Back from the home-therapy brand. They sell to people who have lost the use of a hand after a stroke, and want a pneumatic glove that opens and closes the hand for them. We would build it under contract, 30,000 a year, right hand, medium size first. It sells at a middle price, so cost counts, but comfort counts as well.

What they need:

- **Hand:** fingers 18 mm wide and 19 mm deep, thumb 21 by 20 mm.
- **Movement:** each finger goes from nearly straight to a fist, at least 160 degrees summed over its three joints, and the thumb at least 150. One stroke takes 6 s at most.
- **Force:** each fingertip carries 0.1 kg, a share of a cup or a ball. At the end of opening, each joint still gets 0.07 N m.
- **Choice of digits:** a carer can take any digit out of the exercise by hand, for example to leave thumb and index for a pinch. Whatever they turn or press must survive a forced 0.7 N m.
- **Air:** their existing pump unit supplies everything from one outlet, at -80 to +100 kPa. Its socket is 4.1 mm across and 10 mm deep, with a 3.75 x 1.8 O-ring 3 mm behind the mouth. It may stand 0.8 m from the wrist.
- **Burden:** 220 g at most, with everything up to the socket. Nothing on a finger stands more than 25 mm above its skin.
- **Comfort:** nothing hard touches the skin.
- **Release:** if the wearer is in trouble, one pull lets the whole hand go.
- **Duty:** indoors, an hour a day for at least a year.

Mechanism, materials, processes and suppliers are ours to propose.

# The design

**What the hand asks for**

The hard case is opening. Closing has 100 kPa to work with, but opening has only 80 kPa of vacuum, and the actuator's own stiffness works against it. At 6 s a stroke, an hour a day makes 300 cycles, or about 110,000 a year. The glove must also follow the skin: with the joints about 10 mm under the back of the finger, a 185 degree curl (3.2 rad) lengthens the back by about 32 mm.

**1. Bellows on the backs of the digits**

A flat bladder closes a finger but cannot pull it open, because vacuum merely collapses it. Air cylinders with hinged links work both ways, but put rigid pivots beside fingers that lie close together. A corrugated bellows pushes and pulls, and leaves the palm side to soft cloth. Each digit gets one, tied at every neck to stretch cloth. When the bellows lengthens and the cloth holds back, the digit curls.

**2. Bellows diameter and lever**

The crests are 17 mm across, just inside the width of a finger, and the valleys 10 mm. The air's mean diameter is 12.7 mm, so its area is 127 mm². That gives 12.7 N of push and 10.1 N of pull.

The axis runs 11.5 mm above the strip that carries it, which leaves 3 mm under the crests. To the middle of the backing the lever is 13.25 mm, so closing torque is 12.7 x 13.25 = 0.17 N m.

In opening, the folds' own spring takes its share. I estimate 2.1 N for each millimetre that every fold shuts. The tip joint shuts its folds by 1.7 mm, so (10.1 - 3.5) x 13.25 = 0.088 N m is left. With 14 mm crests and 7 mm valleys the pull falls to 5.9 N, which leaves 0.03 N m against the same spring: too little.

**3. Folds blown at mid-travel, in three lengths**

The folds are blown at a pitch of 3 to 4 mm, with the curl that this gives on the cloth. Vacuum shuts the tightest of them to about 2 mm; the rounded crests would touch at 1.5 mm. That counts only the bend about the backing. If the cloth follows the skin, the finger's back also shortens as it opens, and the tip's folds would have to shut by (13.25 + 10) x 1.01 / 8 = 2.9 mm, from 4 to 1.1 mm, and the mid's from 3.6 to 1.0 mm. Both would touch first, so shorter necks that make room for a longer pitch have to be worked out before release. A bellows blown straight would start out already strained.

One digit's full curl is 140 to 183 degrees, a hard path for a parison. I split it into root, mid and tip lengths. Mid and tip are common to all five digits, so 15 lengths come from six moulds. A 7 mm spigot enters the next length by 5.5 mm and is welded. The lap is 121 mm², sheared by 0.10 N/mm² at full pressure, and it lies inside a clip.

The material is a TPU of 95 Shore A, blown to 0.4 mm in the folds. This is my largest trade-off, as it costs more than LDPE. The spring estimate suits a plastic of about 70 N/mm², and common LDPE is nearer 200. At three times the rate the tip's folds would take 10.5 N, which is all of the vacuum's pull. The first mouldings have to show that the TPU's spring is as low as estimated.

**4. Small holders on a strip, with cloth as the hinge**

A rigid rail would need a pivot over every joint. Instead, 28 separate ABS clips, five root housings and five tip caps stand on the cloth, which bends between them. Necks of 8 mm snap sideways through 6.6 mm throats.

Moulded studs are staked through a 1 mm strip, or a pad at the thumb. The strips are cemented to a 1.5 mm backing that has no holes, so the 0.6 mm heads never meet the skin. Strip and backing must stretch by about a third along the digit. That is a buying specification, still to be tried.

**5. Pockets, bands and a thumb that opposes**

Each digit ends in a formed pocket, and each finger has a band round its first bone. Flat panels would pucker over a fingertip, so these are stretched over a warm last. The thumb's housing is turned 30 degrees outward from its first neck, so that its first folds swing it across the palm towards the index.

**6. One hose, five taps**

The pump has one outlet, so the air must divide on the glove. Solenoid valves would bring wires or a battery to the hand. Five bought stopcocks do the job by hand. A 0.7 N m twist puts 25 N on each tip of the 28 mm handle, which is about 18 N/mm² at the root of an HDPE wing.

A manifold in a wrist box, 79 x 45 x 17 mm, feeds them. Its narrowest air way is 2.1 mm. The 132 folds take in about 50 cm³ as they lengthen by 3 mm each.

Tubes are 6.5 x 4 mm rubber, on 6 mm barbs at the bellows and 4.8 mm barbs elsewhere. The bore stretches by 20 % or more, and full pressure pushes a tube off with 2.8 N at most, so there are no clamps. The hose is also pinched in a 5.8 mm port of the box.

**7. A plug that lets go**

The acetal plug has a 4 mm nose, 9.5 mm long, for the given socket. Pressure pushes it out with 1.3 N, which the O-ring's grip must hold. There is no latch, so one pull frees it. A single slide forms the nose, so no mould seam crosses the seal.

**Making**

- Bellows: blow moulded, then opened at every end except the closed fingertip end.
- Clips, housings, caps, box, manifold and stopper: injection moulded ABS. The housings and caps are drawn sideways, because their pockets open sideways.
- Hose plug: injection moulded acetal.
- Backings, strips, straps, flaps and hook patches: die cut, with the stretch of backings and strips along the digit.
- Back of the wrap, pockets and bands: stretched over a last and trimmed.
- Bought: stopcocks, rubber tube and hose, four 2.2 x 6.5 tapping screws.

**Assembly**

1. Sew flaps, binding and wrist strap to the wrap, then the backings with their bands and pockets, then the thumb strap. Nothing stiff is on the glove yet.
2. Stake the holders to the strips while these lie flat.
3. Weld each bellows, push on its link tube, leak test it and snap it in from the side.
4. Cement the strips to the backings. Fit finger straps and stopcocks.
5. Stake the box base to the wrist strap, behind the cuff where the tool can reach. Lay in the manifold and push on tubes and hose.
6. Screw on the cover from below. The cuff's soft edge overlaps the holes of the front screws, most of all on the thumb's side, and has to be held back there. Then cement in the wrist lining, and fit plug and label.

For service, tubes and stopcocks pull off by hand. To open the box, the lining has to be peeled away.

**Check against the brief**

- **Fit, medium hand:** at its deepest the room is 18 x 19 mm for fingers and 21 x 19.5 for the thumb, so the cloth has to give a little; to be tested on hands.
- **Movement:** laid out for 181 to 191 degrees in the fingers and 170 in the thumb; full opening isn't shown, as the mid and tip folds may touch first (see 3). Once necks and pitch are reworked, to be tested, as it rests on the cloth's stretch and the folds' stiffness.
- **Stroke in 6 s:** to be tested with the pump.
- **0.1 kg at each fingertip:** 0.17 N m over a straight finger of about 0.1 m gives 1.7 N before losses. In a fist the stretched folds push less; to be tested.
- **0.07 N m in opening:** at the estimated spring, which the TPU should give, (10.1 - 3.5) x 13.25 = 0.088 N m is left at the tip joints, not counting the skin's share of the folds' travel. With it the spring takes 6.1 N, which leaves 0.05 N m at this lever, too little, or 0.09 N m if the pull acts about the finger's own joint, 10 mm deeper. The reworked folds have to show which holds. Common LDPE would leave nothing there; to be tested first.
- **Any digit off, pinch left:** met by five separate stopcocks; the pinch is to be tested on hands.
- **0.7 N m on the control:** 18 N/mm² against about 25 for HDPE; to be tested on the bought part.
- **Pump socket:** the nose fits it by size; the seal is to be tested.
- **0.8 m distance:** about 1 m of hose; met.
- **220 g:** budgeted at 177 g. The first gloves may come nearer 197 g, still inside, but both figures are estimates. Not shown until the pieces, hose included, are added up and weighed.
- **25 mm above the finger:** about 23 mm at the crests; met.
- **Nothing hard on the skin:** backing, wrap and lining cover every stud head. The box is 79 mm long, and its ends reach past its 50 mm pad, close above the wrist. So the lining is 82 mm long and follows the strap over the wrist's whole width of 68 mm and down both its sides; to be tested on hands.
- **Release by one pull:** missed in one case. Every open digit vents, but one whose stopcock is shut keeps its air until someone turns it. Each stopcock must become a three-way one that opens its bellows to the room whenever it is off the hose, half turned included. Common three-way ones shut every way when half turned, so the plug's air ways, its price and its strength at 0.7 N m have to be worked out. The model below still has the one-way stopcocks, and it can't go into production before they are changed.
- **A year's duty:** to be tested. The folds' life is unknown, and a parison laid along a curve may leave thin spots.
- **Middle price:** not costed; pieces, moulds and sewing time have to be priced for 30,000 a year before release.

design.py (build123d, millimetres) builds the pieces and their assembly, and ends with product, the parts list, where each made piece names the folder of its shop programs. Its other words: bodies: what moves as one, the first standing still; joins: how the copies of a body hold; joints: a tree, each at 0 in the pose drawn; cables: drawn only; order: each copy with the way it comes from, and how far; show: about six seconds of the product at work; stands: false if it is held, hung or bolted down; slings: cloth or cord fast to two bodies; in_place: wound, tied or threaded where it sits; yearly: how many are made in a year; spec: the ratings, loads, sizes and flows of such a product; drives: what moves each axis; tools: tool points with their payload. Part 1 of 2:

FILE: design.py
"""Five bellows are clipped to the backs of the digits. Pressure lengthens their folds and curls the digits
vacuum shuts the folds and opens the hand. One hose feeds them through a manifold and five stopcocks."""
import functools
import itertools
import math
from collections import namedtuple

from build123d import *


# ---- The glove's frame: X toward the little finger, Y toward the fingertips, Z out of the back of the hand
TILT, LIFT = 18, 21.5
LYING = Pos(0, 0, LIFT) * Rot(TILT, 0, 0)
DRAFT = 1

# ---- Bellows
CREST_D, NECK_D, NECK_L, FOLDS = 17, 8, 7.5, 4
VALLEY_D, SKIN, NECK_SKIN = 10, 0.4, 0.45  # the blow thins the folds; necks and inlet stay thicker
CREST_R, VALLEY_R = 0.75, 0.3  # a fold is hollow to its crest: it shuts to 1.5 mm, and a straight digit asks for 1.9
COLLAR_D, WAIST_D, BUTTON_L, INLET_L = 7, 5.5, 3.5, 11
INLET_D, INLET_BORE = (5, 6, 5.3), 4  # the inlet's mouth, barb and shank

LAP_D, LAP_L, LAP_BORE = 7, 5.5, 5.5
Group = namedtuple("Group", "bend length")  # the folds between two clips; bend is toward the palm
LENGTHS = {
    "Thumb root": (Group(-2, 15), Group(10, 15)),
    "Long root": (Group(-13, 14.5), *[Group(22, 13)] * 2),
    "Ring root": (Group(-3, 12), *[Group(27, 15)] * 2),
    "Short root": (Group(-3, 12), Group(25, 14.5)),
    "Mid": (Group(29, 14.5),) * 2,
    "Tip": (Group(37, 16),) * 2,
}

# ---- Digits: the bellows' root, its heading, pitch and roll; its first length; where the wearer's joints lie, counted in necks; how far each opens and closes from rest
Digit = namedtuple("Digit", "at lie root knuckles opens closes")
DIGITS = {
    "thumb": Digit((-42.5, -4.5, 50), (12, 4.5, -20), "Thumb root", (0.5, 2.5, 4.5), (30, 52, 58), (20, 5, 5)),
    "index": Digit((-2, 28, 58.5), (-6.5, 2.5, 21), "Long root", (1.5, 4.5, 6.5), (39, 52, 58), (14, 12, 10)),
    "middle": Digit((20, 31.5, 62.5), (-10, -1.5, 16.5), "Long root", (1.5, 4.5, 6.5), (39, 52, 58), (14, 12, 10)),
    "ring": Digit((35, 24.5, 58), (-15.5, 0, 10), "Ring root", (1.5, 4.5, 6.5), (50, 52, 58), (9, 12, 10)),
    "little": Digit((56, 15, 54), (-12.5, -11.5, 4), "Short root", (1.5, 3.5, 5.5), (35, 52, 58), (14, 12, 10)),
}
FINGER_JOINTS, THUMB_JOINTS = ("MCP", "PIP", "DIP"), ("CMC", "MCP", "IP")
PINCH, FIST = (-0.35, (8, -34, -41)), (0.8, (0, -23, -28))  # how far the fingers are shut, and the thumb's angles where it meets the tip of the index or its side
THUMB_TWIST = -30  # its housing sits on the side of the hand, so that the first folds swing it across the palm, against the fingers

# ---- Clips, root housings and tip caps
AXIS_H, CLIP_W, CLIP_L, CLIP_THROAT, SOLE, CLIP_WALL = 11.5, 15, 7, 6.6, 1.5, 1.5
FOOT_LEAN = 9
HOUSING_L, HOUSING_WALL, ROOF = 21, 2, 4.5
WAIST_THROAT, TUBE_THROAT = 4.7, 5.3
CAP_L, CAP_WALL = 8.5, 1.4
TOE_Y, TOE_W = 12.5, 10  # the cap's foot runs on as a round toe
STUD_D, STUD_HOLE, HEAD_D, HEAD_T = 3, 3.2, 7, 0.6  # moulded studs are staked under a strip of cloth, and the backing covers their heads
HOUSING_STUDS, CAP_STUDS = (-15.5, -5.5), (0, 8.5)

# ---- Cloth
KNIT_T, WRAP_T, STRAP_T, HOOK_T, STRIP_T, POCKET_T = 1.5, 2, 2, 1, 1, 1
LEVER, INSIDE = AXIS_H + STRIP_T + KNIT_T / 2, AXIS_H + STRIP_T + KNIT_T  # from the bellows' axis to the middle of its backing, and to the skin
FINGER_W, THUMB_W, FINGER_H, THUMB_H = 18, 21, 19, 20  # inside the bands and pockets of size M
SEAM_W = 3.5  # their allowances lie flat on the backing's edges, and the two are overlocked together
SEAT_L, BRIDGE_L, TAIL_L = 2, 5, 10  # the flat at a root's first clip; a strip past the butt seam of two backings; the tail behind a housing
BAND_W, BAND_AT, BAND_LEAN = 15, 26, 24  # its front edge lies this many degrees round the mid backing, and leans back from the bone
POCKET_DEPTH, POCKET_MOUTH, POCKET_TIP, POCKET_RISE = 20.5, 23, 17, 22  # from the tip cap: down and back to its mouth, and on to its end; its floor's slope
RIM_Z, CUFF_Y, BINDING_W, CUFF_R, PALM_R = 30, -44, 6, 20, 14
THENAR_R = PALM_R - WRAP_T - HOOK_T
CUFF_X, FLARE, FLAP_LAP = (-34, 50), (14, 13), (-12, 22)  # thumb side, little finger's side
FLAPS = ((THENAR_R, 72, 40, 18), (PALM_R, 62, 34, 17))  # edge radius, length at the rim and on the palm, end radius
BACK_ROWS = {  # y: the back of the hand from the thumb's rim to the little finger's, as x, z
    -25: ((-32, 36.5), (-25.5, 43.5), (-15, 45.5), (8, 47), (33, 45.5), (43.5, 48.5), (52, 41)),
    -6: ((-42, 33.5), (-38, 35.5), (-30.5, 41.5), (-26.5, 47.5), (-17, 46.5), (-11, 44.5), (-2.5, 42.5), (5.5, 47.5), (9.5, 49), (19.5, 45), (27.5, 43.5), (36.5, 43.5), (45, 44.5), (55, 42)),
    12: ((-46, 35.5), (-38.5, 36.5), (-32.5, 37), (-26.5, 45), (-16, 47), (-10.5, 45), (-1, 42.5), (6.5, 50.5), (12.5, 49.5), (23.5, 45), (32, 43.5), (41, 42), (49, 40.5), (58, 39.5)),
    33: ((-52, 33.5), (-41, 35), (-31, 39), (-23, 46), (-14.5, 46.5), (-9, 45.5), (0, 43), (9.5, 50.5), (17, 48.5), (28, 45), (35, 43.5), (43, 42), (52, 36), (63, 35.5)),
}

# ---- Straps and their hook patches
WEB_AT, WEB_LIE = (-21, -18.5, 50.5), (3, 4, 0)
WEB_W, WEB_EDGE, WEB_BACK_L, SLEEVE_AT = 24, (6.5, 10.5), 66, 56
WEB_R, WEB_PALM_L, WEB_NECK = 19.5, 40, (-3.5, 5.5)
STRAP_W, STRAP_NECK, STRAP_R, STRAP_KNEE = 17, 13, 4, 1.5
Strap = namedtuple("Strap", "at lie turn knuckle web palm end")  # turn: right or left into the palm; then how far forward it passes the knuckle, the web and the palm, and ends
STRAPS = {  # they stand on edge between the bellows
    "Index": Strap((1.8, -4, 55.5), (-9, 0, -68), 1, 78, 81, 52, -35),
    "Ring": Strap((37.5, -12, 53.5), (-14, 0, -77), -1, 63, 64, 48, -2),
}
WIDE_HOOK, NARROW_HOOK, PATCH_R, PATCH_AT = (13, 22), (9, 22), 2.5, 7
THREAD_D, STITCH_INSET, STITCH_L, ZIGZAG_W = 0.5, 0.5, 2, 1.6
SLEEVE_SEAM, SLEEVE_SEAM_W = (-1.5, 3, 27), 3.5  # across the sleeve, then from and to along it
FLAP_HOOK = Pos(5, -40, RIM_Z - PALM_R + HOOK_T / 2)
WRIST, WRIST_R, WRIST_Y, WRIST_LAP = (68, 36), 8, -3, 15  # the strap that carries the box: the room in it, its corners, its place, and half its lap
TONGUE = ((-21, 25, 4), (10, 25, 6), (22.5, 17, 4))  # its pad under the box runs forward over the cuff: corners as y, x, radius
WRIST_LINING = (29, 4)  # its width, and how far its ends run down the sides of the wrist; it lies between the box with its studs' heads and the skin

# ---- Tubes and spigots
TUBE_D = 6.5
TUBE_BORE, SPIGOT_D, BARB_D, BARB_L, AIR_D, SPIGOT_L = 4, 4.3, 4.8, 3, 2.1, 6.5

# ---- Stopcocks, bought: place, then heading, pitch and roll
BARREL_D, BARREL_Z, FLANGE, SEAT_D, SHUT = 10, (-5, 8), (11, 1), 8, 90
HANDLE_L, HUB_D, WING_W, HANDLE_Z, HANDLE_H, HUB_BORE = 28, 11, (4.6, 3.6), 9.7, 4, 6.2
VALVES = {
    "thumb": ((-39.5, -43, 46.5), (0, 4, -45)),
    "index": ((-4.8, -6, 59), (2, -4, 11)),
    "middle": ((16.5, -10, 61), (3.5, 2, -6.5)),
    "ring": ((31.5, -16, 59.5), (4, -3, 4)),
    "little": ((49.4, -23.2, 59), (-4.5, -5, 0)),
}

# ---- Wrist box
BOX = Pos(20, -60, 60.5) * Rot(0, 0, -3.5)
BOX_HALF = ((36, -21.5, 5), (40.5, 0, 40), (35, 18.5, 8))  # corners as x, y, radius
BOX_APEX = (0, 24, 60)
COVER_H, BOX_EDGE_R, PANEL_INSET, PANEL_DEPTH = 8.5, 1.3, 2.3, 0.5
BASE_H, BOX_WALL, BOX_DRAFT, LIP_H, LIP_W, PORT_D = 8.5, 2, 2, 1.2, 1, 7
PORT_PITCH = 16.4
HOSE_GRIP_D, BOX_STUDS = 5.8, ((0, -14), (-19, WRIST_Y), (19, WRIST_Y), (0, 2))  # the hose is pinched in its port; the base is staked to its strap
FRONT_PORTS = {name: (k - 1.5) * PORT_PITCH for k, name in enumerate(("index", "middle", "ring", "little"))}
PORT_LEAD = {"index": 18, "middle": 15, "ring": 11, "little": 9.5}  # straight from the rail; after that they bend at two diameters or more
REAR_PORTS = {"thumb": -1.5 * PORT_PITCH, "supply": 1.5 * PORT_PITCH}
RAIL_D, RAIL_L, RAIL_BORE, RAIL_FOOT, STOPPER_L = 8, 59, 5.2, 4.5, 2.5
SCREWS = [(x, y) for x in (-PORT_PITCH, PORT_PITCH) for y in (-14.5, 8.5)]
SCREW_D, SCREW_L, SCREW_HEAD, PILOT_D, DRIVER_D, SADDLE_T = 2.2, 6.5, (4.2, 1.8), 1.75, 6, 1.25

# ---- Hose and its plug
PLUG = Pos(-8.5, -31.5, 54.5) * Rot(0, 0, 93)
NOSE_D, NOSE_L, RIB_D, RIBS, GRIP_L, GRIP_D = 4, 9.5, 10, (2, 1.4, 1.4, 2), 10.4, 6.6
THUMB_LOOP = ((-11.4, -89.3, 59.5), (-22.5, -92.5, 56.5), (-35, -86, 52), (-41, -70, 47.5))
HOSE_COIL = (
    (36, -104, 51), (22, -117, 42), (-2, -123, 32), (-27, -115, 25), (-43, -95), (-48, -70), (-45, -42), (-42, -12), (-27, 12), (10, 18), (45, 11), (60, -11), (50, -35), (18, -45),
    (-15, -41), (-31, -20), (-19, 3), (10, 9), (35, 1, -12), (53, -11, -5), (66, -26, -1), (76, -43), (73, -62), (55, -74), (33, -70), (15, -60), (-5, -52), (-24, -57), (-27.5, -76, 16),
    (-12, -92, 27), (18, -96, 36), (53, -90, 41), (66, -69, 44), (65, -49, 48), (49, -38.5, 50.5), (30, -33, 52.5), (12, -31, 53.5))
LABEL_W, LABEL_D, LABEL_T, LABEL_WRAP, LABEL_AT, LABEL_LEAN = 9, 17, 0.2, 300, 0.69, 27


# ---- Places
def placed(at, lie):
    heading, pitch, roll = lie
    return Pos(at) * Rot(0, 0, heading) * Rot(pitch, 0, 0) * Rot(0, roll, 0)


def arc(length, bend):
    """The move along +Y that turns toward -Z by bend over length."""
    half = math.radians(bend) / 2
    return Rot(-bend / 2, 0, 0) * Pos(0, length * math.sin(half) / half if bend else length, 0) * Rot(-bend / 2, 0, 0)


def along(group, share):
    """From the middle of a neck to a place on the axis of the folds that follow it."""
    return Pos(0, NECK_L / 2, 0) * arc(share * group.length, share * group.bend)


def stations(groups):
    """The middles of the necks, on the bellows' axis."""
    places = [Location()]
    for g in groups:
        places.append(places[-1] * along(g, 1) * Pos(0, NECK_L / 2, 0))
    return places


def reach(group, depth):
    """From a neck to the corner that a group makes at a depth under its necks."""
    turn = math.radians(group.bend)
    return NECK_L / 2 + (group.length / turn - depth) * math.tan(turn / 2)


def curl(group, depth):
    """The radius of the arc that passes at a depth under both necks of a group."""
    return reach(group, depth) / math.tan(math.radians(group.bend) / 2)


def digit_lengths(name):
    return DIGITS[name].root, "Mid", "Tip"


def starts(name):
    """The necks at which the root, the mid and the tip start, and the last neck."""
    return [0, *itertools.accumulate(len(LENGTHS[length]) for length in digit_lengths(name))]


def digit_groups(name):
    return [g for length in digit_lengths(name) for g in LENGTHS[length]]


def digit_stations(name):
    d = DIGITS[name]
    return [placed(d.at, d.lie) * s for s in stations(digit_groups(name))]


def housing_place(name):
    return digit_stations(name)[0] * Rot(0, THUMB_TWIST * (name == "thumb"), 0)


def point(place, x=0.0, y=0.0, z=0.0):
    return (place * Pos(x, y, z)).position


def way(place, x=0.0, y=0.0, z=0.0):
    return point(place, x, y, z) - place.position


def rounded(corners):
    """A flat outline from corners x, y, radius."""
    with BuildSketch() as outline:
        with BuildLine():
            Polyline([c[:2] for c in corners], close=True)
        make_face()
        for x, y, radius in corners:
            if radius:
                fillet(outline.vertices().sort_by_distance((x, y, 0))[0], radius)
    return outline.sketch


def curve(points, first, last):
    """A smooth line through points that leaves along first and arrives along last."""
    points = [Vector(p) for p in points]
    run = [0, *itertools.accumulate((b - a).length for a, b in zip(points, points[1:]))]
    return Edge.make_spline(points, [Vector(first), Vector(last)], parameters=run, scale=False)


def turned(profile, axis=Axis.Y):
    """A solid of revolution from points radius, height along Y or Z."""
    with BuildPart() as solid:
        with BuildSketch(Plane.XY if axis == Axis.Y else Plane.XZ):
            with BuildLine():
                Polyline(profile, close=True)
            make_face()
        revolve(axis=axis)
    return solid.part


# ---- Bellows
def flank_angle(group):
    """Between the axis and the tangent from a crest's round to a valley's."""
    depth, run = (CREST_D - VALLEY_D) / 2 - CREST_R - VALLEY_R, group.length / FOLDS / 2
    return math.degrees(math.atan2(run, -depth) - math.acos((CREST_R + VALLEY_R) / math.hypot(depth, run)))


def neck_outline(length, k, wall):
    """Radius and height of a length's k-th neck. A root starts as a barbed inlet, the others as a socket; a tip ends as a closed button, the others as a spigot."""
    first, last, edge = k == 0, k == len(LENGTHS[length]), NECK_L / 2 - VALLEY_R
    outline, rim = [(NECK_D, -edge), (NECK_D, edge)], LAP_L / 2
    if first:
        outline = [(NECK_D, wall - rim), (NECK_D, edge)]
    if last:
        outline = [(NECK_D, -edge), (NECK_D, -rim - wall), (LAP_D, -rim - 0.3 * wall), (LAP_D, rim - 0.8), (LAP_D - 0.5 + wall / 2, rim - wall)]
    if first and length.endswith("root"):
        (mouth, barb, shank), back, bead = INLET_D, BARB_L - INLET_L, -HOUSING_WALL - 0.2
        outline = [(mouth, wall - INLET_L), (barb, back - wall / 2), (shank, back + 0.3), (shank, bead - 2.4 + wall / 2), (COLLAR_D, bead - 1.8 + wall / 2), (COLLAR_D, bead - 0.1 - wall),
                   (WAIST_D, bead - 0.7 * wall), (WAIST_D, 0.2 + 0.7 * wall), (COLLAR_D, 0.3 + wall), (COLLAR_D, edge)]
    if last and length == "Tip":
        button = -CLIP_L / 2 + CAP_WALL + 0.2
        outline = [(WAIST_D, -edge), (WAIST_D, button + 0.7 * wall), (NECK_D, button + 0.2 + wall), (NECK_D, button + BUTTON_L - 1 - wall / 2), (NECK_D - 2 + wall, button + BUTTON_L - wall)]
    return [(d / 2 - wall, y) for d, y in outline]


def bellows_profile(length, inside):
    """The necks, crests and valleys from end to end, each as its place and its edges in radius and height."""
    groups, skin, wall, profile = LENGTHS[length], SKIN * inside, NECK_SKIN * inside, []
    for k, neck in enumerate(stations(groups)):
        outline = neck_outline(length, k, wall)
        edges = [Edge.make_line(a, b) for a, b in zip(outline, outline[1:])]
        if k:
            angle, (r, y) = flank_angle(groups[k - 1]), outline[0]
            edges.insert(0, CenterArc((r + VALLEY_R + wall, y), VALLEY_R + wall, 180 + angle, -angle).edge())
        profile.append((neck, edges))
        for g in groups[k:k + 1]:
            angle, (r, y) = flank_angle(g), outline[-1]
            edges.append(CenterArc((r + VALLEY_R + wall, y), VALLEY_R + wall, 180, -angle).edge())
            crest = CenterArc((CREST_D / 2 - CREST_R, 0), CREST_R - skin, -angle, 2 * angle).edge()
            valley = CenterArc((VALLEY_D / 2 + VALLEY_R, 0), VALLEY_R + skin, 180 + angle, -2 * angle).edge()
            profile += [(neck * along(g, n / FOLDS / 2), [crest if n % 2 else valley]) for n in range(1, 2 * FOLDS)]
    return profile


def in_mould(length):
    """A length lies with its chord along Y, the way that the parison enters."""
    chord = stations(LENGTHS[length])[-1].position - Vector(0, neck_outline(length, 0, 0)[0][1], 0)
    return Rot(math.degrees(math.atan2(-chord.Z, chord.Y)), 0, 0)


def bellows_body(length, inside=False):
    """A length's outside, or the air in it: each neck and round is turned about its own place, and straight flanks join them."""
    faces, rims = [], []
    for place, edges in bellows_profile(length, inside):
        place = in_mould(length) * place
        faces += [place * Face.revolve(edge, 360, Axis.Y) for edge in edges]
        rims += [place * Pos(0, end.Y, 0) * Edge.make_circle(end.X, Plane.XZ) for end in (edges[0] @ 0, edges[-1] @ 1)]
    flanks = [Face.make_surface_from_curves(a, b) for a, b in zip(rims[1::2], rims[2::2])]
    return Solid(Shell([Face(Wire(rims[0])), *faces, *flanks, Face(Wire(rims[-1]))])).fix()


def mouths(length):
    """The open ends of a length: each as a plane that faces outward, and the diameter of its hole."""
    first, last = in_mould(length) * Pos(0, neck_outline(length, 0, 0)[0][1], 0), in_mould(length) * stations(LENGTHS[length])[-1]
    ends = [(Plane(first.position, z_dir=way(first, y=-1)), INLET_BORE if length.endswith("root") else LAP_D), (Plane(last.position, z_dir=way(last, y=1)).offset(LAP_L / 2), LAP_BORE)]
    return ends[:1] if length == "Tip" else ends


def bellows(length):
    skin, air = bellows_body(length), bellows_body(length, inside=True)
    with BuildPart() as part:
        add(skin)
        add(air, mode=Mode.SUBTRACT)
        for end, diameter in mouths(length):
            with Locations(end):
                Hole(diameter / 2, 2 * NECK_SKIN)
    return part.part


def make_thumb_root_bellows(): return bellows("Thumb root")
def make_long_root_bellows(): return bellows("Long root")
def make_ring_root_bellows(): return bellows("Ring root")
def make_short_root_bellows(): return bellows("Short root")
def make_mid_bellows(): return bellows("Mid")
def make_tip_bellows(): return bellows("Tip")


# ---- What holds the bellows on the cloth. Each has its origin on the bellows' axis
def stud(cloth, staked):
    """It hangs from z = 0 through cloth this thick. As moulded it is longer by what its flat head takes."""
    down = (Align.CENTER, Align.CENTER, Align.MAX)
    with BuildPart() as head:
        with Locations((0, 0, -cloth)):
            Cylinder(HEAD_D / 2, HEAD_T, align=down)
        fillet(head.edges().sort_by(Axis.Z)[0], 0.5)
    with BuildPart() as part:
        with BuildSketch(Plane.XY.offset(0.5)):
            Circle(STUD_D / 2 + 0.03)
        extrude(amount=-0.5 - cloth - (0 if staked else head.part.volume / (math.pi * STUD_D**2 / 4)), taper=0.6)
        if staked:
            add(head.part)
    return part.part


def half_width(z, lean=FOOT_LEAN):
    return CLIP_W / 2 / math.cos(math.radians(lean)) + z * math.tan(math.radians(lean))


def arch(lean):
    """The round-topped outline that clips, housings and caps share."""
    shoulder = -CLIP_W / 2 * math.sin(math.radians(lean))
    with BuildSketch() as outline:
        Circle(CLIP_W / 2)
        Polygon(*[(side * half_width(z, lean), z) for side, z in ((1, shoulder), (-1, shoulder), (-1, -AXIS_H), (1, -AXIS_H))], align=None)
        fillet(outline.vertices().group_by(Axis.Y)[0], 1)
    return outline.sketch


def keyhole(seat, throat):
    """A round seat that opens toward +X through a flared throat."""
    lip = math.sqrt(seat**2 - throat**2) / 2
    with BuildSketch() as slot:
        Circle(seat / 2)
        with BuildLine():
            Polyline((lip - 1, -throat / 2 + 0.1), (CLIP_W, -throat / 2 - 1), (CLIP_W, throat / 2 + 1), (lip - 1, throat / 2 - 0.1), close=True)
        make_face()
    return slot.sketch


def make_clip(staked=True):
    outline, seat, foot = arch(FOOT_LEAN), keyhole(NECK_D, CLIP_THROAT), stud(STRIP_T, staked)
    floor, top, side = SOLE - AXIS_H, -NECK_D / 2 - CLIP_WALL - 0.5, lambda z: half_width(z) - CLIP_WALL
    window = rounded([(-side(floor), floor, 1), (side(floor), floor, 1), (side(top), top, 1), (top / 2.5, top, 3), (-side(top / 2.5), top / 2.5, 0.6)])
    with BuildPart() as part:
        with BuildSketch(Plane.XZ):
            add(outline)
            add(seat, mode=Mode.SUBTRACT)
            add(window, mode=Mode.SUBTRACT)  # it keeps the walls even
        extrude(amount=CLIP_L / 2, both=True, taper=0.6)
        with Locations((0, 0, -AXIS_H)):
            add(foot)
    return part.part


def slot(seat, throat, start, length):
    """A keyhole through a wall, from y = start on."""
    outline = keyhole(seat, throat)
    with BuildPart() as part:
        with BuildSketch(Plane.XZ.offset(-start)):
            add(outline)
        extrude(amount=-length)
    return part.part


def housing_slots(length=2 * HOUSING_WALL):
    """The front wall grips the bellows' waist, the rear wall the tube."""
    inner = HOUSING_WALL + 0.1
    return [slot(WAIST_D, WAIST_THROAT, -inner, length), slot(PORT_D, TUBE_THROAT, inner - HOUSING_L, -length)]


def stool(rear, front, lean):
    """The arch from y = rear to y = front, drafted both ways across the bellows."""
    outline = arch(lean)
    with BuildPart() as part:
        with BuildSketch(Plane.YZ):
            with Locations((rear, -AXIS_H)):
                Rectangle(front - rear, AXIS_H + CLIP_W, align=Align.MIN)
        extrude(amount=CLIP_W, both=True, taper=0.6)
        with BuildSketch(Plane.XZ):
            add(outline)
        extrude(amount=2 * HOUSING_L, both=True, mode=Mode.INTERSECT)
    return part.part


def housing_frame():
    body = stool(-HOUSING_L, 0, 0)
    with BuildPart() as part:
        add(body)
        with BuildSketch(Plane.YZ):
            with Locations((-HOUSING_L / 2, ROOF)):
                RectangleRounded(HOUSING_L - 2 * HOUSING_WALL, ROOF + AXIS_H - HOUSING_WALL, 1, align=(Align.CENTER, Align.MAX))
        extrude(amount=CLIP_W, both=True, taper=-DRAFT, mode=Mode.SUBTRACT)
    return part.part


def make_root_housing(staked=True):
    frame, slots, foot = housing_frame(), housing_slots(), stud(STRIP_T, staked)
    with BuildPart() as part:
        add(frame)
        add(slots, mode=Mode.SUBTRACT)
        with Locations(*[(0, y, -AXIS_H) for y in HOUSING_STUDS]):
            add(foot)
    return part.part


def cap_body():
    return stool(-CLIP_L / 2, CAP_L - CLIP_L / 2, FOOT_LEAN)


def cap_pocket():
    """Open to one side: the room for the bellows' button."""
    with BuildPart() as part:
        with BuildSketch(Plane.YZ.offset(-ROOF + 0.2)):
            with Locations(((CAP_L - CLIP_L) / 2, ROOF)):
                RectangleRounded(CAP_L - 2 * CAP_WALL - 0.3, ROOF + AXIS_H - CAP_WALL - 0.2, 0.8, align=(Align.CENTER, Align.MAX))
        extrude(amount=CLIP_W, taper=-0.6)
    return part.part


def cap_slot(length=2 * CAP_WALL):
    return slot(WAIST_D, WAIST_THROAT, CAP_WALL + 0.4 - CLIP_L / 2, -length)


def cap_toe():
    """A sole with a rib on it: with the second stud it keeps the cap from tipping under the bellows' thrust."""
    heel, top = CAP_L - CLIP_L / 2 - CAP_WALL / 2, SOLE - AXIS_H
    sole = rounded([(heel, -AXIS_H, 0), (TOE_Y, -AXIS_H, 0.7), (TOE_Y, top, 0.7), (heel, top, 0)])
    with BuildPart() as part:
        with BuildSketch(Plane.YZ):
            add(sole)
        extrude(amount=TOE_W, both=True, taper=0.6)
        with BuildSketch():
            with Locations((0, TOE_Y + 0.1)):
                SlotOverall(2 * TOE_Y, TOE_W, rotation=90, align=(Align.MAX, Align.CENTER))
        extrude(amount=-2 * AXIS_H, mode=Mode.INTERSECT)
        with BuildSketch(Plane.YZ):
            Polygon((heel, top - 0.5), (TOE_Y - 1, top - 0.5), (heel, 0), align=None)
        extrude(amount=CAP_WALL / 2, both=True)
    return part.part


def make_tip_cap(staked=True):
    body, room, toe, foot = cap_body(), [cap_pocket(), cap_slot()], cap_toe(), stud(STRIP_T, staked)
    with BuildPart() as part:
        add(body)
        add(room, mode=Mode.SUBTRACT)
        add(toe)
        with Locations(*[(0, y, -AXIS_H) for y in CAP_STUDS]):
            add(foot)
    return part.part


# ---- Cloth: cut flat, then laid along a run of straights and bends that starts at y = 0 of the outline
Panel = namedtuple("Panel", "outline run t holes", defaults=[()])  # outline: x, y, radius; run: length on the middle surface, bend toward -Z; holes: x, y, diameter


def bent(radius, bend):
    return radius * abs(math.radians(bend)), bend


def run_length(run):
    return sum(length for length, _ in run)


def run_end(run):
    return functools.reduce(lambda place, step: place * arc(*step), run, Location())


def run_at(run, y):
    """The place at y along a run."""
    place = Location()
    for length, bend in run:
        share = min(1, max(0, y / length))
        y, place = y - length, place * arc(share * length, share * bend)
    return place


def draped(panel):
    flat, y = rounded(panel.outline).face(), 0
    with BuildPart() as part:
        for length, bend in panel.run:
            if bend:
                kinks = sorted({y, y + length, *[at for _, at, radius in panel.outline if not radius and y + 0.1 < at < y + length - 0.1]})
                for start, end in zip(kinks, kinks[1:]):
                    sections, count = [], 5 + round(abs(bend) / 15)
                    for at in (start + (end - start) * k / (count - 1) for k in range(count)):
                        span = (flat & Face.make_rect(500, 0.002, Plane((0, at, 0)))).bounding_box()
                        sections.append(run_at(panel.run, at) * Pos(span.center().X, 0, 0) * Face.make_rect(span.size.X, panel.t, Plane.XZ))
                    loft(sections)
            else:
                place = run_at(panel.run, y)
                for zone in flat.intersect(Face.make_rect(500, length, Plane((0, y + length / 2, 0)))).faces():
                    extrude(place * Pos(0, -y, -panel.t / 2) * zone, amount=panel.t, dir=way(place, z=1))
            y += length
        for x, at, diameter in panel.holes:
            with Locations(run_at(panel.run, at) * Pos(x, 0, 0)):
                Hole(diameter / 2, panel.t)
    return part.part


def finger(name):
    """The width and the height of the room for a digit."""
    return (THUMB_W, THUMB_H) if name == "thumb" else (FINGER_W, FINGER_H)


def seam_edge(name):
    """Half the width of a backing with its allowances."""
    return finger(name)[0] / 2 + POCKET_T + SEAM_W


def under(length, depth, shift=0):
    """The run of cloth at a depth under a length of bellows, with its seams shifted forward; its place from the first neck; and where the necks lie along it."""
    groups, run, necks = LENGTHS[length], [], [-shift]
    radius = curl(groups[-1], depth)
    place = Pos(0, 0, -depth) * arc(shift, math.degrees(shift / radius))
    if length.endswith("root"):
        (first, *groups), lead = groups, (HOUSING_L + TAIL_L) * (length != "Thumb root")
        run = [(lead + SEAT_L, 0), bent((reach(first, depth) - SEAT_L) / math.tan(math.radians(abs(first.bend)) / 2), first.bend), (SEAT_L, 0)]
        necks, place = [lead, run_length(run)], Pos(0, -lead, -depth)
    for g in groups:
        necks.append(necks[-1] + bent(radius, g.bend)[0])
    span = necks[-1] - run_length(run) + shift * (length != "Tip")
    return run + [(span, math.degrees(span / radius))], place, necks


def both_sides(right):
    return right + [(-x, y, r) for x, y, r in right[::-1]]


def backing(name, k):
    """A panel of a digit's back, which lies on the skin; and its place. A root runs on under the housing and is sewn to the wrap.
    Each joint has its own panel; they are butted and zigzagged under a clip, where a strip bridges the seam"""
    (run, place, _), half = under(digit_lengths(name)[k], LEVER), seam_edge(name)
    run += [(POCKET_TIP + POCKET_T + SEAM_W, 0)] * (k == 2)
    end = run_length(run)
    rear = [(half, 0, 0)] if k else [(CLIP_W / 2, 0, SEAT_L), (CLIP_W / 2, end - CLIP_L, 0), (half, end - SEAT_L, 0)]
    return Panel(both_sides([*rear, (half, end, half - 0.02 if k == 2 else 0)]), run, KNIT_T), digit_stations(name)[starts(name)[k]] * place


def strip(length):
    """Housing, clips and cap are staked to it while it lies flat, and it is cemented onto the sewn glove"""
    run, place, necks = under(length, AXIS_H + STRIP_T / 2, BRIDGE_L)
    tail, tip = necks[0] > 0, length == "Tip"
    run += [(CAP_STUDS[1] + CLIP_W / 2, 0)] * tip
    studs = necks[1:] + [necks[0] + y for y in HOUSING_STUDS] * tail + [necks[-1] + CAP_STUDS[1]] * tip
    outline = both_sides([(CLIP_W / 2, 0, SEAT_L * tail), (CLIP_W / 2, run_length(run), (CLIP_W / 2 - 0.02) * tip)])
    return Panel(outline, run, STRIP_T, [(0, y, STUD_HOLE) for y in studs]), place


def thumb_pad():
    """The strip of the thumb's housing, cemented onto the wrap; and its place."""
    length = HOUSING_L + SEAT_L
    panel = patch(CLIP_W, length, STRIP_T)._replace(holes=[(0, length + y, STUD_HOLE) for y in HOUSING_STUDS])
    return panel, housing_place("thumb") * Pos(0, -length, -AXIS_H - STRIP_T / 2)


def finger_last(name, floor, grow):
    """The room for a digit, larger by grow all round: it stands on the line floor (y, z, radius), and its lower edges are round."""
    half, top = finger(name)[0] / 2, 2 * FINGER_H
    outline = rounded([*floor, (floor[-1][0], top, 0), (floor[0][0], top, 0)]).face()
    outline = Face(outline.outer_wire().offset_2d(grow, Kind.INTERSECTION)) if grow else outline
    with BuildPart() as part:
        with BuildSketch(Plane.YZ):
            add(outline)
        extrude(amount=half + grow, both=True)
        fillet([e for e in part.edges() if abs(e.center().X) > 1 and e.center().Z < top - 1 and e.center().Y > floor[0][0] + 1], half - 0.5 + grow)
    return part.part


def floor_line(name, start, rise, end):
    """It passes through start, rises toward the fingertip and turns up at end."""
    z = lambda y: start[1] + (y - start[0]) * math.tan(math.radians(rise))
    return [(-2 * FINGER_H, z(-2 * FINGER_H), 0), (end, z(end), finger(name)[0] / 2 + 1)]


Pouch = namedtuple("Pouch", "name radius floor rear front depth")  # under a backing that curls behind y = 0 and is flat before it; trimmed at rear, front and depth


def pocket(name):
    """The fingertip's pocket, from the slit at the middle joint to the tip; and its place."""
    floor = floor_line(name, (finger(name)[1] - POCKET_MOUTH, -POCKET_DEPTH), POCKET_RISE, POCKET_TIP)
    return Pouch(name, curl(LENGTHS["Tip"][0], INSIDE), floor, -POCKET_MOUTH - 1, POCKET_TIP + POCKET_T + SEAM_W, POCKET_DEPTH), digit_stations(name)[-1] * Pos(0, 0, -INSIDE)


def band(name):
    """The loop round the first bone of a finger; and its place."""
    radius = curl(LENGTHS["Mid"][0], INSIDE)
    floor = floor_line(name, (0, (radius - FINGER_H) / math.cos(math.radians(BAND_LEAN)) - radius), BAND_LEAN, 2 * BAND_W)
    return Pouch(name, radius, floor, -BAND_W, 0, radius), digit_stations(name)[starts(name)[1]] * Pos(0, 0, -INSIDE) * arc(*bent(radius, BAND_AT))


def below_backing(pouch, gap):
    """All that lies more than gap under the backing of a pouch."""
    far = 4 * FINGER_H
    side = rounded([(gap - pouch.radius, -gap, pouch.radius - gap), (gap - pouch.radius, -far, 0), (far, -far, 0), (far, -gap, 0)])
    with BuildPart() as part:
        with BuildSketch(Plane.YZ):
            add(side)
        extrude(amount=far, both=True)
    return part.part


def outside_finger(pouch, grow):
    """All that lies more than grow away from a pouch's backing and from the finger in it."""
    below, room = below_backing(pouch, grow), finger_last(pouch.name, pouch.floor, grow)
    with BuildPart() as part:
        add(below)
        add(room, mode=Mode.SUBTRACT)
        if not grow:
            fillet(part.edges(Select.NEW), POCKET_T)
    return part.part


def formed(pouch):
    """A U of cloth with a flat allowance along its seams."""
    half = seam_edge(pouch.name)
    plan = rounded(both_sides([(half, pouch.rear, 0), (half, pouch.front, half - 0.02 if pouch.front else 0)]))
    inner, outer = (outside_finger(pouch, grow) for grow in (0, POCKET_T))
    with BuildPart() as part:
        extrude(plan, amount=pouch.depth, dir=(0, 0, -1))
        add(inner, mode=Mode.INTERSECT)
        add(outer, mode=Mode.SUBTRACT)
    return part.part


def make_thumb_root_backing(): return draped(backing("thumb", 0)[0])
def make_long_root_backing(): return draped(backing("middle", 0)[0])
def make_ring_root_backing(): return draped(backing("ring", 0)[0])
def make_short_root_backing(): return draped(backing("little", 0)[0])
def make_thumb_mid_backing(): return draped(backing("thumb", 1)[0])
def make_mid_backing(): return draped(backing("middle", 1)[0])
def make_thumb_tip_backing(): return draped(backing("thumb", 2)[0])
def make_tip_backing(): return draped(backing("middle", 2)[0])
def make_thumb_root_strip(): return draped(strip("Thumb root")[0])
def make_long_root_strip(): return draped(strip("Long root")[0])
def make_ring_root_strip(): return draped(strip("Ring root")[0])
def make_short_root_strip(): return draped(strip("Short root")[0])
def make_mid_strip(): return draped(strip("Mid")[0])
def make_tip_strip(): return draped(strip("Tip")[0])
def make_thumb_pad(): return draped(thumb_pad()[0])
def make_thumb_tip_pocket(): return formed(pocket("thumb")[0])
def make_tip_pocket(): return formed(pocket("middle")[0])
def make_band(): return formed(band("middle")[0])


# ---- The wrap
def rim_x(side, y):
    return CUFF_X[side] + (2 * side - 1) * (y - CUFF_Y) * math.tan(math.radians(FLARE[side]))


def back_lines():
    """The outside and the inside of the back, row by row. The cuff's row is flat with round shoulders."""
    left, right = CUFF_X[0] + CUFF_R, CUFF_X[1] - CUFF_R
    shoulder = [(CUFF_R * math.cos(math.radians(a)), RIM_Z + CUFF_R * math.sin(math.radians(a))) for a in (30, 60, 90)]
    cuff = [*[(left - x, z) for x, z in shoulder], *[(left + (right - left) * k / 5, RIM_Z + CUFF_R) for k in range(1, 5)], *[(right + x, z) for x, z in shoulder[::-1]]]
    lines = []
    for y, row in {CUFF_Y: cuff, **BACK_ROWS}.items():
        line = curve([(x, y, z) for x, z in ((rim_x(0, y), RIM_Z), *row, (rim_x(1, y), RIM_Z))], (0, 0, 1), (0, 0, -1))
        steps = [k / 60 for k in range(61)]
        lines.append([Edge.make_spline([line @ u + (line % u).cross(Vector(0, -depth, 0)) for u in steps], parameters=steps) for depth in (0, WRAP_T)])
    return lines


def make_wrap_back():
    """Stretched over a last, and sewn to the two palm flaps along its rims"""
    rows = [Face(Wire([outer, Edge.make_line(outer @ 1, inner @ 1), inner, Edge.make_line(inner @ 0, outer @ 0)])) for outer, inner in back_lines()]
    with BuildPart() as part:
        loft(rows)
    return part.part


def flap(side):
    """A palm flap: down from the back's rim, round the edge of the hand and across the palm; and its place."""
    radius, side_l, palm_l, corner = FLAPS[side]
    hand, slant = 1 - 2 * side, math.tan(math.radians(FLARE[side]))
    middle = radius - WRAP_T / 2
    across = abs(FLAP_LAP[1 - side] - CUFF_X[side]) - radius
    run = [(WRAP_T, 0), bent(middle, 90), (across, 0)]
    turn, end = run_length(run[:2]), run_length(run)
    corners = [(0, 0, 0), (0, WRAP_T + middle * 0.6, 30), (-middle * slant, turn, 0), (-(middle + across) * slant, end, 3), (palm_l, end, corner), (side_l, turn + 4, 30), (side_l, 0, 0)]
    place = Pos(CUFF_X[side], CUFF_Y, RIM_Z) * Rot(0, 0, hand * FLARE[side]) * Plane((hand * WRAP_T / 2, 0, 0), x_dir=(0, hand, 0), z_dir=(-hand, 0, 0)).location
    return Panel([(hand * x, y, r) for x, y, r in corners], run, WRAP_T), place


def binding():
    """The band along the cuff's edge, from one flap's end over the back to the other's."""
    cuff, palm, thenar = (r - WRAP_T / 2 for r in (CUFF_R, PALM_R, THENAR_R))
    run = [(CUFF_X[1] - PALM_R - FLAP_LAP[0], 0), bent(palm, 90), (WRAP_T, 0), bent(cuff, 90), (CUFF_X[1] - CUFF_X[0] - 2 * CUFF_R, 0),
           bent(cuff, 90), (WRAP_T, 0), bent(thenar, 90), (FLAP_LAP[1] - CUFF_X[0] - THENAR_R, 0)]
    end = run_length(run)
    place = Plane((FLAP_LAP[0], CUFF_Y - BINDING_W, RIM_Z - WRAP_T - palm), x_dir=(0, 1, 0), z_dir=(0, 0, -1)).location
    return Panel([(0, 0, 1), (BINDING_W, 0, 0), (BINDING_W, end, 0), (0, end, 1)], run, WRAP_T), place


def patch(width, length, thickness=HOOK_T):
    return Panel([(x * width / 2, y * length, PATCH_R) for x, y in ((-1, 0), (1, 0), (1, 1), (-1, 1))], [(length, 0)], thickness)


def web_run(lift, start, fold, tail):
    return [(WEB_BACK_L - start, 0), bent(WEB_R + lift, fold), (tail, 0)]


def thumb_strap():
    """It hooks onto the back, narrows through the web of the thumb and is sewn to the thenar flap."""
    run = web_run(0, 0, 180 + WEB_LIE[1], WEB_PALM_L)
    half, end, (left, right) = WEB_W / 2, run_length(run), WEB_NECK
    return Panel([(2 - half, 0, half - 2), (half - 1, 0, half - 2), (half - 1, 14, 6), (WEB_EDGE[0], 23, 10), (WEB_EDGE[1], SLEEVE_AT, 0), (WEB_EDGE[1], WEB_BACK_L, 0), (right, WEB_BACK_L + 16, 25),
                  (right, end, 1), (left, end, 1), (left, WEB_BACK_L + 22, 25), (-half, WEB_BACK_L, 0), (-half, 35, 50)], run, STRAP_T)


def sleeve():
    """A second layer that pads the strap in the web of the thumb; and its place on the strap."""
    lift = (STRAP_T + KNIT_T) / 2
    run = web_run(lift, SLEEVE_AT, 110, 3)
    (left, right), flat, end = WEB_NECK, run[0][0], run_length(run)
    outline = [(-WEB_W / 2 - 1.5, 0, 1), (WEB_EDGE[1] + 1, 3, 1), (WEB_EDGE[1] + 1, flat, 0), (right, flat + 17, 25), (right, end, 1), (left, end, 1), (left, flat + 24, 25), (-WEB_W / 2 - 1.5, flat, 0)]
    return Panel(outline, run, KNIT_T), Pos(0, SLEEVE_AT, lift)


def finger_strap(name):
    """A straight strap twists in the web between two fingers: this one is cut as a C, so that one bend lays it on the wrist flap"""
    strap, w = STRAPS[name], STRAP_W
    lean, palm_z = -strap.lie[2], RIM_Z - PALM_R - WRAP_T - HOOK_T - STRAP_T / 2
    drop = w / 2 + (strap.at[2] - palm_z - STRAP_R * (1 + strap.turn * math.cos(math.radians(lean)))) / math.sin(math.radians(lean))
    run = [(drop, 0), bent(STRAP_R, 90 * (1 + strap.turn) - lean), (STRAP_KNEE + w, 0)]
    end, r = run_length(run), w / 2 - 1
    web, knee = 0.65 * drop, end - w
    outline = [(0, 0, r), (strap.knuckle, 0, 20), (strap.web, web, 10), (strap.palm, knee + 2, 5), (strap.end + 2 * w, end, 20), (strap.end, end, r), (strap.end, knee, r),
               (strap.palm - STRAP_NECK, knee, STRAP_KNEE), (strap.web - STRAP_NECK, web, 4), (strap.knuckle - 4, w, 8), (0, w, r)]
    return Panel(outline, run, STRAP_T), placed(strap.at, strap.lie) * Pos(w / 2, 0, 0) * Rot(0, 0, 90)


def strap_ends(name):
    """Where its two hook patches go: +Y runs into the strap, +Z is its outside."""
    strap, (panel, place) = STRAPS[name], finger_strap(name)
    return [placed(strap.at, strap.lie), place * run_end(panel.run) * Pos(strap.end, -STRAP_W / 2, 0) * Rot(0, 0, -90) * Rot(0, 90 * (1 - strap.turn), 0)]


def wrist_strap():
    """It goes round the wrist under the box and hooks onto itself; and its place. The driver reaches the box's screws through its pad."""
    (width, depth), corner = WRIST, bent(WRIST_R + STRAP_T / 2, 90)
    flat, wall, leg = width - 2 * WRIST_R, depth - 2 * WRIST_R, width / 2 - WRIST_R + WRIST_LAP
    run = [(leg, 0), corner, (wall + STRAP_T + HOOK_T, 0), corner, (flat, 0), corner, (wall, 0), corner, (leg, 0)]
    middle, end, (rear, front) = run_length(run[:4]) + flat / 2, run_length(run), (WRIST_Y + side * STRAP_W / 2 for side in (-1, 1))
    (back, across, r), *tongue = TONGUE
    half = [(back, -across, r), (rear, -across, 0.9), (rear, None, STRAP_W / 2 - 1), (front, None, STRAP_W / 2 - 1), (front, -across, 0.9), *[(y, -x, r) for y, x, r in tongue]]
    outline = [(y, 0 if x is None else middle + x, r) for y, x, r in half] + [(y, end if x is None else middle - x, r) for y, x, r in half[::-1]]
    holes = [(y, middle - x, d) for places, d in ((BOX_STUDS, STUD_HOLE), (SCREWS, DRIVER_D)) for x, y in places]
    start = Plane((-WRIST_LAP, 0, -BASE_H - depth - 2.5 * STRAP_T - HOOK_T), x_dir=(0, 1, 0), z_dir=(0, 0, -1))
    return Panel(outline, run, STRAP_T, holes), BOX * start.location


def wrist_lining():
    """It follows the inside of the strap over the wrist and down both sides, so that the box's ends can't reach the skin; and its place."""
    (width, leg), corner = WRIST_LINING, bent(WRIST_R - WRAP_T / 2, 90)
    run = [(leg, 0), corner, (WRIST[0] - 2 * WRIST_R, 0), corner, (leg, 0)]
    start = Plane((WRIST[0] / 2 - WRAP_T / 2, TONGUE[0][0] + width / 2, -BASE_H - STRAP_T - WRIST_R - leg), x_dir=(0, 1, 0), z_dir=(1, 0, 0))
    return patch(width, run_length(run), WRAP_T)._replace(run=run), BOX * start.location


def make_wrist_strap(): return draped(wrist_strap()[0])
def make_wrist_lining(): return draped(wrist_lining()[0])
def make_thenar_flap(): return draped(flap(0)[0])
def make_wrist_flap(): return draped(flap(1)[0])
def make_cuff_binding(): return draped(binding()[0])
def make_thumb_strap(): return draped(thumb_strap())
def make_strap_sleeve(): return draped(sleeve()[0])
def make_index_strap(): return draped(finger_strap("Index")[0])
def make_ring_strap(): return draped(finger_strap("Ring")[0])
def make_wide_hook(): return draped(patch(*WIDE_HOOK))
def make_narrow_hook(): return draped(patch(*NARROW_HOOK))


# ---- Stopcock: the plug turns about Z, the air passes along Y
def spigot(root):
    """Radius and height of a barbed spigot from its root outward."""
    tip = root + SPIGOT_L
    return [(SPIGOT_D / 2, root), (SPIGOT_D / 2, tip - BARB_L), (BARB_D / 2, tip - BARB_L), (TUBE_BORE / 2, tip)]


def air_way(start, end):
    """A core pin's hole along Y, tapering from its mouth."""
    return turned([(0, start), (AIR_D / 2 + 0.12, start), (AIR_D / 2, end), (0, end)])


def make_valve_body():
    (low, high), (flange, lip), tip = BARREL_Z, FLANGE, BARREL_D / 2 + SPIGOT_L
    barrel = turned([(0, low), (flange / 2, low), (flange / 2, low + lip), (BARREL_D / 2, low + lip),
                     (BARREL_D / 2, high - lip), (flange / 2, high - lip), (flange / 2, high), (0, high)], Axis.Z)
    tail = turned([(0, 0), (SPIGOT_D / 2, 0), *spigot(BARREL_D / 2)[1:], (0, tip)])
    with BuildPart() as part:
        add(barrel)
        with PolarLocations(0, 2):
            add(tail)
        Cylinder(AIR_D / 2, 2 * tip, rotation=(90, 0, 0), mode=Mode.SUBTRACT)
        Hole(SEAT_D / 2)
    return part.part


def make_valve_plug():
    low, high = BARREL_Z[0] - 0.05, BARREL_Z[1] + 0.05
    r, rim, top, (root, tip) = SEAT_D / 2 - 0.01, SEAT_D / 2 + 0.5, HANDLE_Z + HANDLE_H, WING_W
    stem = turned([(0, HANDLE_Z), (rim, HANDLE_Z), (rim, high), (r, high), (r, low), (rim, low), (r, low - 1), (0, low - 1)], Axis.Z)
    cup = turned([(0, top), (HUB_BORE / 2 + 0.3, top), (HUB_BORE / 2, top - 0.4), (HUB_BORE / 2 - 0.3, AIR_D + 1), (0, AIR_D + 1)], Axis.Z)
    with BuildPart() as part:
        with BuildSketch(Plane.XY.offset(HANDLE_Z)) as handle:
            with BuildLine():
                Polyline((root / 2, 0), (tip / 2, HANDLE_L / 2), (-tip / 2, HANDLE_L / 2), (-root / 2, 0), (-tip / 2, -HANDLE_L / 2), (tip / 2, -HANDLE_L / 2), close=True)
            make_face()
            Circle(HUB_D / 2)
            fillet([v for v in handle.vertices() if abs(v.Y) > HANDLE_L / 2 - 1], 1.5)
            fillet([v for v in handle.vertices() if 1 < abs(v.Y) < HUB_D / 2], 3)
        extrude(amount=HANDLE_H)
        draft([f for f in part.faces() if abs(f.normal_at().Z) < 0.1], Plane.XY.offset(HANDLE_Z), DRAFT)
        fillet(part.faces().sort_by(Axis.Z)[-1].edges(), 0.6)
        with BuildSketch(Plane.XY.offset(top)):  # the arrows show the way of the air
            with PolarLocations(0, 2):
                Polygon((0.4, 5.5), (0.4, 10.5), (0.95, 10.5), (0, 12.6), (-0.95, 10.5), (-0.4, 10.5), (-0.4, 5.5), align=None)
        extrude(amount=0.2)
        add(stem)
        add(cup, mode=Mode.SUBTRACT)
        Cylinder(AIR_D / 2, BARREL_D, rotation=(90, 0, 0), mode=Mode.SUBTRACT)
    return part.part


# ---- Wrist box: z = 0 is the seam, where the tubes pass
PORTS = [Pos(x, 0, 0) for x in FRONT_PORTS.values()] + [Pos(x, 0, 0) * Rot(0, 0, 180) for x in REAR_PORTS.values()]


def box_outline(inset=0.0):
    outline = rounded([*BOX_HALF, BOX_APEX, *[(-x, y, r) for x, y, r in BOX_HALF[::-1]]])
    return Face(outline.face().outer_wire().offset_2d(-inset)) if inset else outline.face()


def box_body(height, inset=0.0):
    """The cover's or, with a negative height, the base's outside; with an inset, the room in it."""
    outline = box_outline(inset)
    with BuildPart() as part:
        extrude(outline, amount=abs(height) - inset, dir=(0, 0, math.copysign(1, height)))
        draft([f for f in part.faces() if abs(f.normal_at().Z) < 0.1], Plane.XY if height > 0 else -Plane.XY, BOX_DRAFT)
        fillet(part.faces().sort_by(Axis.Z)[-(height > 0)].edges(), 0.6 if inset else BOX_EDGE_R)
    return part.part

def port_holes():
    with BuildPart() as part:
        for port in PORTS:
            diameter = HOSE_GRIP_D if port is PORTS[-1] else PORT_D
            with Locations(port * Pos(0, 22, 0)):
                Cylinder(diameter / 2, 14, rotation=(90, 0, 0))
                Box(diameter, 14, 2 * LIP_H + 0.4)
    return part.part


def saddles(height):
    """Two ribs that hold the manifold's rail."""
    with BuildPart() as part:
        with BuildSketch():
            with GridLocations(2 * PORT_PITCH, 1, 2, 1):
                Rectangle(SADDLE_T - 0.15, RAIL_D + 6)
        extrude(amount=height, taper=-0.6)
        Cylinder(RAIL_D / 2 + 0.1, RAIL_L, rotation=(0, 90, 0), mode=Mode.SUBTRACT)
    return part.part


def cover_skin():
    body, panel = box_body(COVER_H), box_outline(PANEL_INSET)
    with BuildPart() as part:
        add(body)
        extrude(Pos(0, 0, COVER_H) * panel, amount=PANEL_DEPTH, dir=(0, 0, -1), mode=Mode.SUBTRACT)
    return part.part


def make_box_cover():
    roof = COVER_H - BOX_WALL
    skin, room, rebate, ports, ribs = cover_skin(), box_body(COVER_H, BOX_WALL), box_outline(BOX_WALL - LIP_W - 0.1), port_holes(), saddles(roof + 0.1)
    with BuildPart() as part:
        add(skin)
        add(room, mode=Mode.SUBTRACT)
        extrude(rebate, amount=LIP_H + 0.1, dir=(0, 0, 1), mode=Mode.SUBTRACT)
        add(ports, mode=Mode.SUBTRACT)
        add(ribs)
        with Locations(*SCREWS):
            Cone(SCREW_D, SCREW_D + 0.1, roof + 0.1, align=(Align.CENTER, Align.CENTER, Align.MIN))
            Cone(PILOT_D / 2 + 0.03, PILOT_D / 2 - 0.03, roof - 0.2, align=(Align.CENTER, Align.CENTER, Align.MIN), mode=Mode.SUBTRACT)
    return part.part


def base_skin():
    body, well = box_body(-BASE_H), SCREW_HEAD[0] / 2 + 0.25
    with BuildPart() as part:
        add(body)
        with Locations(*[(x, y, -BASE_H) for x, y in SCREWS]):
            Cone(well + 0.15, well, BASE_H - BOX_WALL, align=(Align.CENTER, Align.CENTER, Align.MIN), mode=Mode.SUBTRACT)
    return part.part


def make_box_base(staked=True):
    floor, boss = BASE_H - BOX_WALL, SCREW_HEAD[0] / 2 + 1.35
    skin, room, ports, ribs = base_skin(), box_body(-BASE_H, BOX_WALL), port_holes(), saddles(-floor - 0.1)
    lip, foot = box_outline(BOX_WALL - LIP_W) - box_outline(BOX_WALL), stud(STRAP_T, staked)
    with BuildPart() as part:
        add(room)
        with Locations(*SCREWS):
            Cone(boss + 0.15, boss, floor, align=(Align.CENTER, Align.CENTER, Align.MAX), mode=Mode.SUBTRACT)
        room = part.part
        add(skin, mode=Mode.REPLACE)
        add(room, mode=Mode.SUBTRACT)
        extrude(lip, amount=LIP_H, dir=(0, 0, 1))
        add(ports, mode=Mode.SUBTRACT)
        add(ribs & skin)
        with Locations(*SCREWS):
            Hole(SCREW_D / 2 + 0.15, 2 * BOX_WALL)
        with Locations(*[(x, y, -BASE_H) for x, y in BOX_STUDS]):
            add(foot)
    return part.part


def rail_bore():
    taper = (RAIL_L - 1.5) * math.tan(math.radians(0.55))
    return Rot(0, 0, -90) * turned([(0, RAIL_L / 2), (RAIL_BORE / 2, RAIL_L / 2), (RAIL_BORE / 2 - taper, 1.5 - RAIL_L / 2), (0, 1.5 - RAIL_L / 2)])


def make_manifold():
    """One rail with four finger outlets in front, and the thumb's outlet and the supply behind"""
    tail = turned([(0, 0), (TUBE_D / 2 - 0.4, 0), (TUBE_D / 2 - 0.4, RAIL_FOOT), *spigot(RAIL_FOOT), (0, RAIL_FOOT + SPIGOT_L)])
    air, bore = air_way(RAIL_FOOT + SPIGOT_L, 0), rail_bore()
    with BuildPart() as part:
        Cylinder(RAIL_D / 2, RAIL_L, rotation=(0, 90, 0))
        with GridLocations(2 * (PORT_PITCH - SADDLE_T - 0.2), 1, 2, 1):  # collars between the saddles
            Cylinder(RAIL_D / 2 + 0.7, SADDLE_T, rotation=(0, 90, 0))
        with Locations(*PORTS):
            add(tail)
            add(air, mode=Mode.SUBTRACT)
        add(bore, mode=Mode.SUBTRACT)
    return part.part


def make_stopper():
    """Closes the core pin's end of the rail"""
    r = RAIL_BORE / 2 - 0.04
    with BuildPart() as part:
        with BuildSketch(Plane.XZ):
            Polygon((0, 1.3), (RAIL_D / 2 - 0.05, 1.3), (RAIL_D / 2, 0), (r, 0), (r - 0.03, 0.4 - STOPPER_L), (r - 0.3, -STOPPER_L), (r - 1.1, -STOPPER_L), (r - 1.2, 0), (0, 0), align=None)
        revolve(axis=Axis.Z)
    return part.part


def make_screw():
    with BuildPart() as part:
        Cylinder(SCREW_HEAD[0] / 2, SCREW_HEAD[1], align=(Align.CENTER, Align.CENTER, Align.MIN))
        fillet(part.edges().sort_by(Axis.Z)[-1], 0.8)
        with Locations((0, 0, SCREW_HEAD[1])):
            with PolarLocations(0, 2, angular_range=180):
                Box(2.2, 0.5, 2, mode=Mode.SUBTRACT)
        Cylinder(SCREW_D / 2, SCREW_L, align=(Align.CENTER, Align.CENTER, Align.MAX))
        chamfer(part.edges().sort_by(Axis.Z)[0], 0.8)
    return part.part


# ---- Hose plug, tubes and label
def plug_bores():
    middle = (GRIP_L + NOSE_L - SPIGOT_L) / 2
    return [air_way(GRIP_L + NOSE_L, middle), air_way(-SPIGOT_L, middle)]


def make_hose_plug():
    """Its nose goes up to the first rib into the pump unit's own socket, 4.1 across and 10 deep. There an O-ring 3.75 x 1.8 (ISO 3601-1),
    3 mm behind the mouth, seals on it and holds it against the 1.3 N of full pressure"""
    tip, gap, bores = GRIP_L + NOSE_L, (GRIP_L - sum(RIBS)) / (len(RIBS) - 1), plug_bores()
    core = [(0, -SPIGOT_L), *[(r, -y) for r, y in spigot(0)[::-1]], (GRIP_D / 2, 0), (GRIP_D / 2, GRIP_L), (NOSE_D / 2, GRIP_L), (NOSE_D / 2 - 0.08, tip - 0.5), (NOSE_D / 2 - 0.25, tip), (0, tip)]
    with BuildPart() as part:
        with BuildSketch():
            Polygon(*core, align=None)
            for k, rib in enumerate(RIBS):
                with Locations((0, sum(RIBS[:k]) + k * gap)):
                    Rectangle(RIB_D / 2, rib, align=Align.MIN)
        revolve(axis=Axis.Y)
        fillet([e for e in part.edges().filter_by(GeomType.CIRCLE) if e.radius > RIB_D / 2 - 0.1], 0.5)
        add(bores, mode=Mode.SUBTRACT)
    return part.part


def tube_path(start, end, via=(), first=SPIGOT_L, last=SPIGOT_L):
    """Straight over the spigot at each end and free between; it runs along +Y of both places."""
    a, b = point(start, y=first), point(end, y=-last)
    free = curve([a, *via, b], way(start, y=1), way(end, y=1))
    spans = math.ceil(free.length / 85)
    return Wire([Edge.make_line(start.position, a), *[free.trim(k / spans, (k + 1) / spans) for k in range(spans)], Edge.make_line(b, end.position)])


def tube(path):
    with BuildPart() as part:
        with BuildSketch(Plane(path @ 0, z_dir=path % 0)):
            Circle(TUBE_D / 2)
            Circle(TUBE_BORE / 2, mode=Mode.SUBTRACT)
        sweep(path=path)
    return part.part


def feed_path(name):
    """From the manifold to a stopcock."""
    valve = placed(*VALVES[name]) * Pos(0, -BARREL_D / 2 - 0.1, 0)
    if name in REAR_PORTS:
        return tube_path(BOX * Pos(REAR_PORTS[name], -RAIL_FOOT, 0) * Rot(0, 0, 180), valve, THUMB_LOOP, first=15)
    return tube_path(BOX * Pos(FRONT_PORTS[name], RAIL_FOOT, 0), valve, first=PORT_LEAD[name])


def link_path(name):
    """From a stopcock to its bellows."""
    return tube_path(placed(*VALVES[name]) * Pos(0, BARREL_D / 2 + 0.1, 0), housing_place(name) * Pos(0, SPIGOT_L - INLET_L, 0), last=SPIGOT_L + 2)


def link_tube(name):
    """It swells where it is pushed over the bellows' inlet."""
    (mouth, barb, shank), plain = INLET_D, tube(link_path(name))
    inside = [(TUBE_BORE - 0.2, -INLET_L - 1.8), (mouth, -INLET_L), (barb, BARB_L - INLET_L), (shank, BARB_L - INLET_L + 2), (shank, SPIGOT_L - INLET_L)]
    ends = [(0, inside[-1][1]), (0, inside[0][1])]
    swell, bore = (turned([(math.sqrt(d**2 + wall) / 2, y) for d, y in inside] + ends) for wall in (TUBE_D**2 - TUBE_BORE**2, 0))
    with BuildPart() as part:
        add(plain)
        with Locations(housing_place(name)):
            add(swell)
            add(bore, mode=Mode.SUBTRACT)
    return part.part


def hose_path():
    table = lambda y: (TUBE_D / 2 + 0.65 - LIFT - y * math.sin(math.radians(TILT))) / math.cos(math.radians(TILT))
    coil = [p if len(p) == 3 else (*p, table(p[1])) for p in HOSE_COIL]
    return tube_path(BOX * Pos(REAR_PORTS["supply"], -RAIL_FOOT, 0) * Rot(0, 0, 180), PLUG, coil, first=16)


def label():
    """A round flag whose tail is stuck round the thumb's tube; and its place."""
    radius, flag, path = (TUBE_D + LABEL_T) / 2, LABEL_D + 3, feed_path("thumb")
    run = [(flag, 0), bent(radius, LABEL_WRAP), (1, 0)]
    right = [(LABEL_D / 2, 0, LABEL_D / 2 - 0.1), (LABEL_D / 2, LABEL_D - 3, 5), (LABEL_W / 2, LABEL_D, 1), (LABEL_W / 2, run_length(run), 0)]
    along = path % LABEL_AT
    seat = Plane(path @ LABEL_AT, x_dir=-along, z_dir=Vector(0, 0, 1).cross(along)).location * Rot(-LABEL_LEAN, 0, 0)
    return Panel(both_sides(right), run, LABEL_T), seat * Pos(0, -flag, radius)


def make_label(): return draped(label()[0])
def make_thumb_feed_tube(): return tube(feed_path("thumb"))
def make_index_feed_tube(): return tube(feed_path("index"))
def make_middle_feed_tube(): return tube(feed_path("middle"))
def make_ring_feed_tube(): return tube(feed_path("ring"))
def make_little_feed_tube(): return tube(feed_path("little"))
def make_thumb_link_tube(): return link_tube("thumb")
def make_index_link_tube(): return link_tube("index")
def make_middle_link_tube(): return link_tube("middle")
def make_ring_link_tube(): return link_tube("ring")
def make_little_link_tube(): return link_tube("little")
def make_supply_hose(): return tube(hose_path())


# ---- The copies
WEB, UNDER_STRAP = placed(WEB_AT, WEB_LIE), Pos(0, PATCH_AT, -(STRAP_T + HOOK_T) / 2)
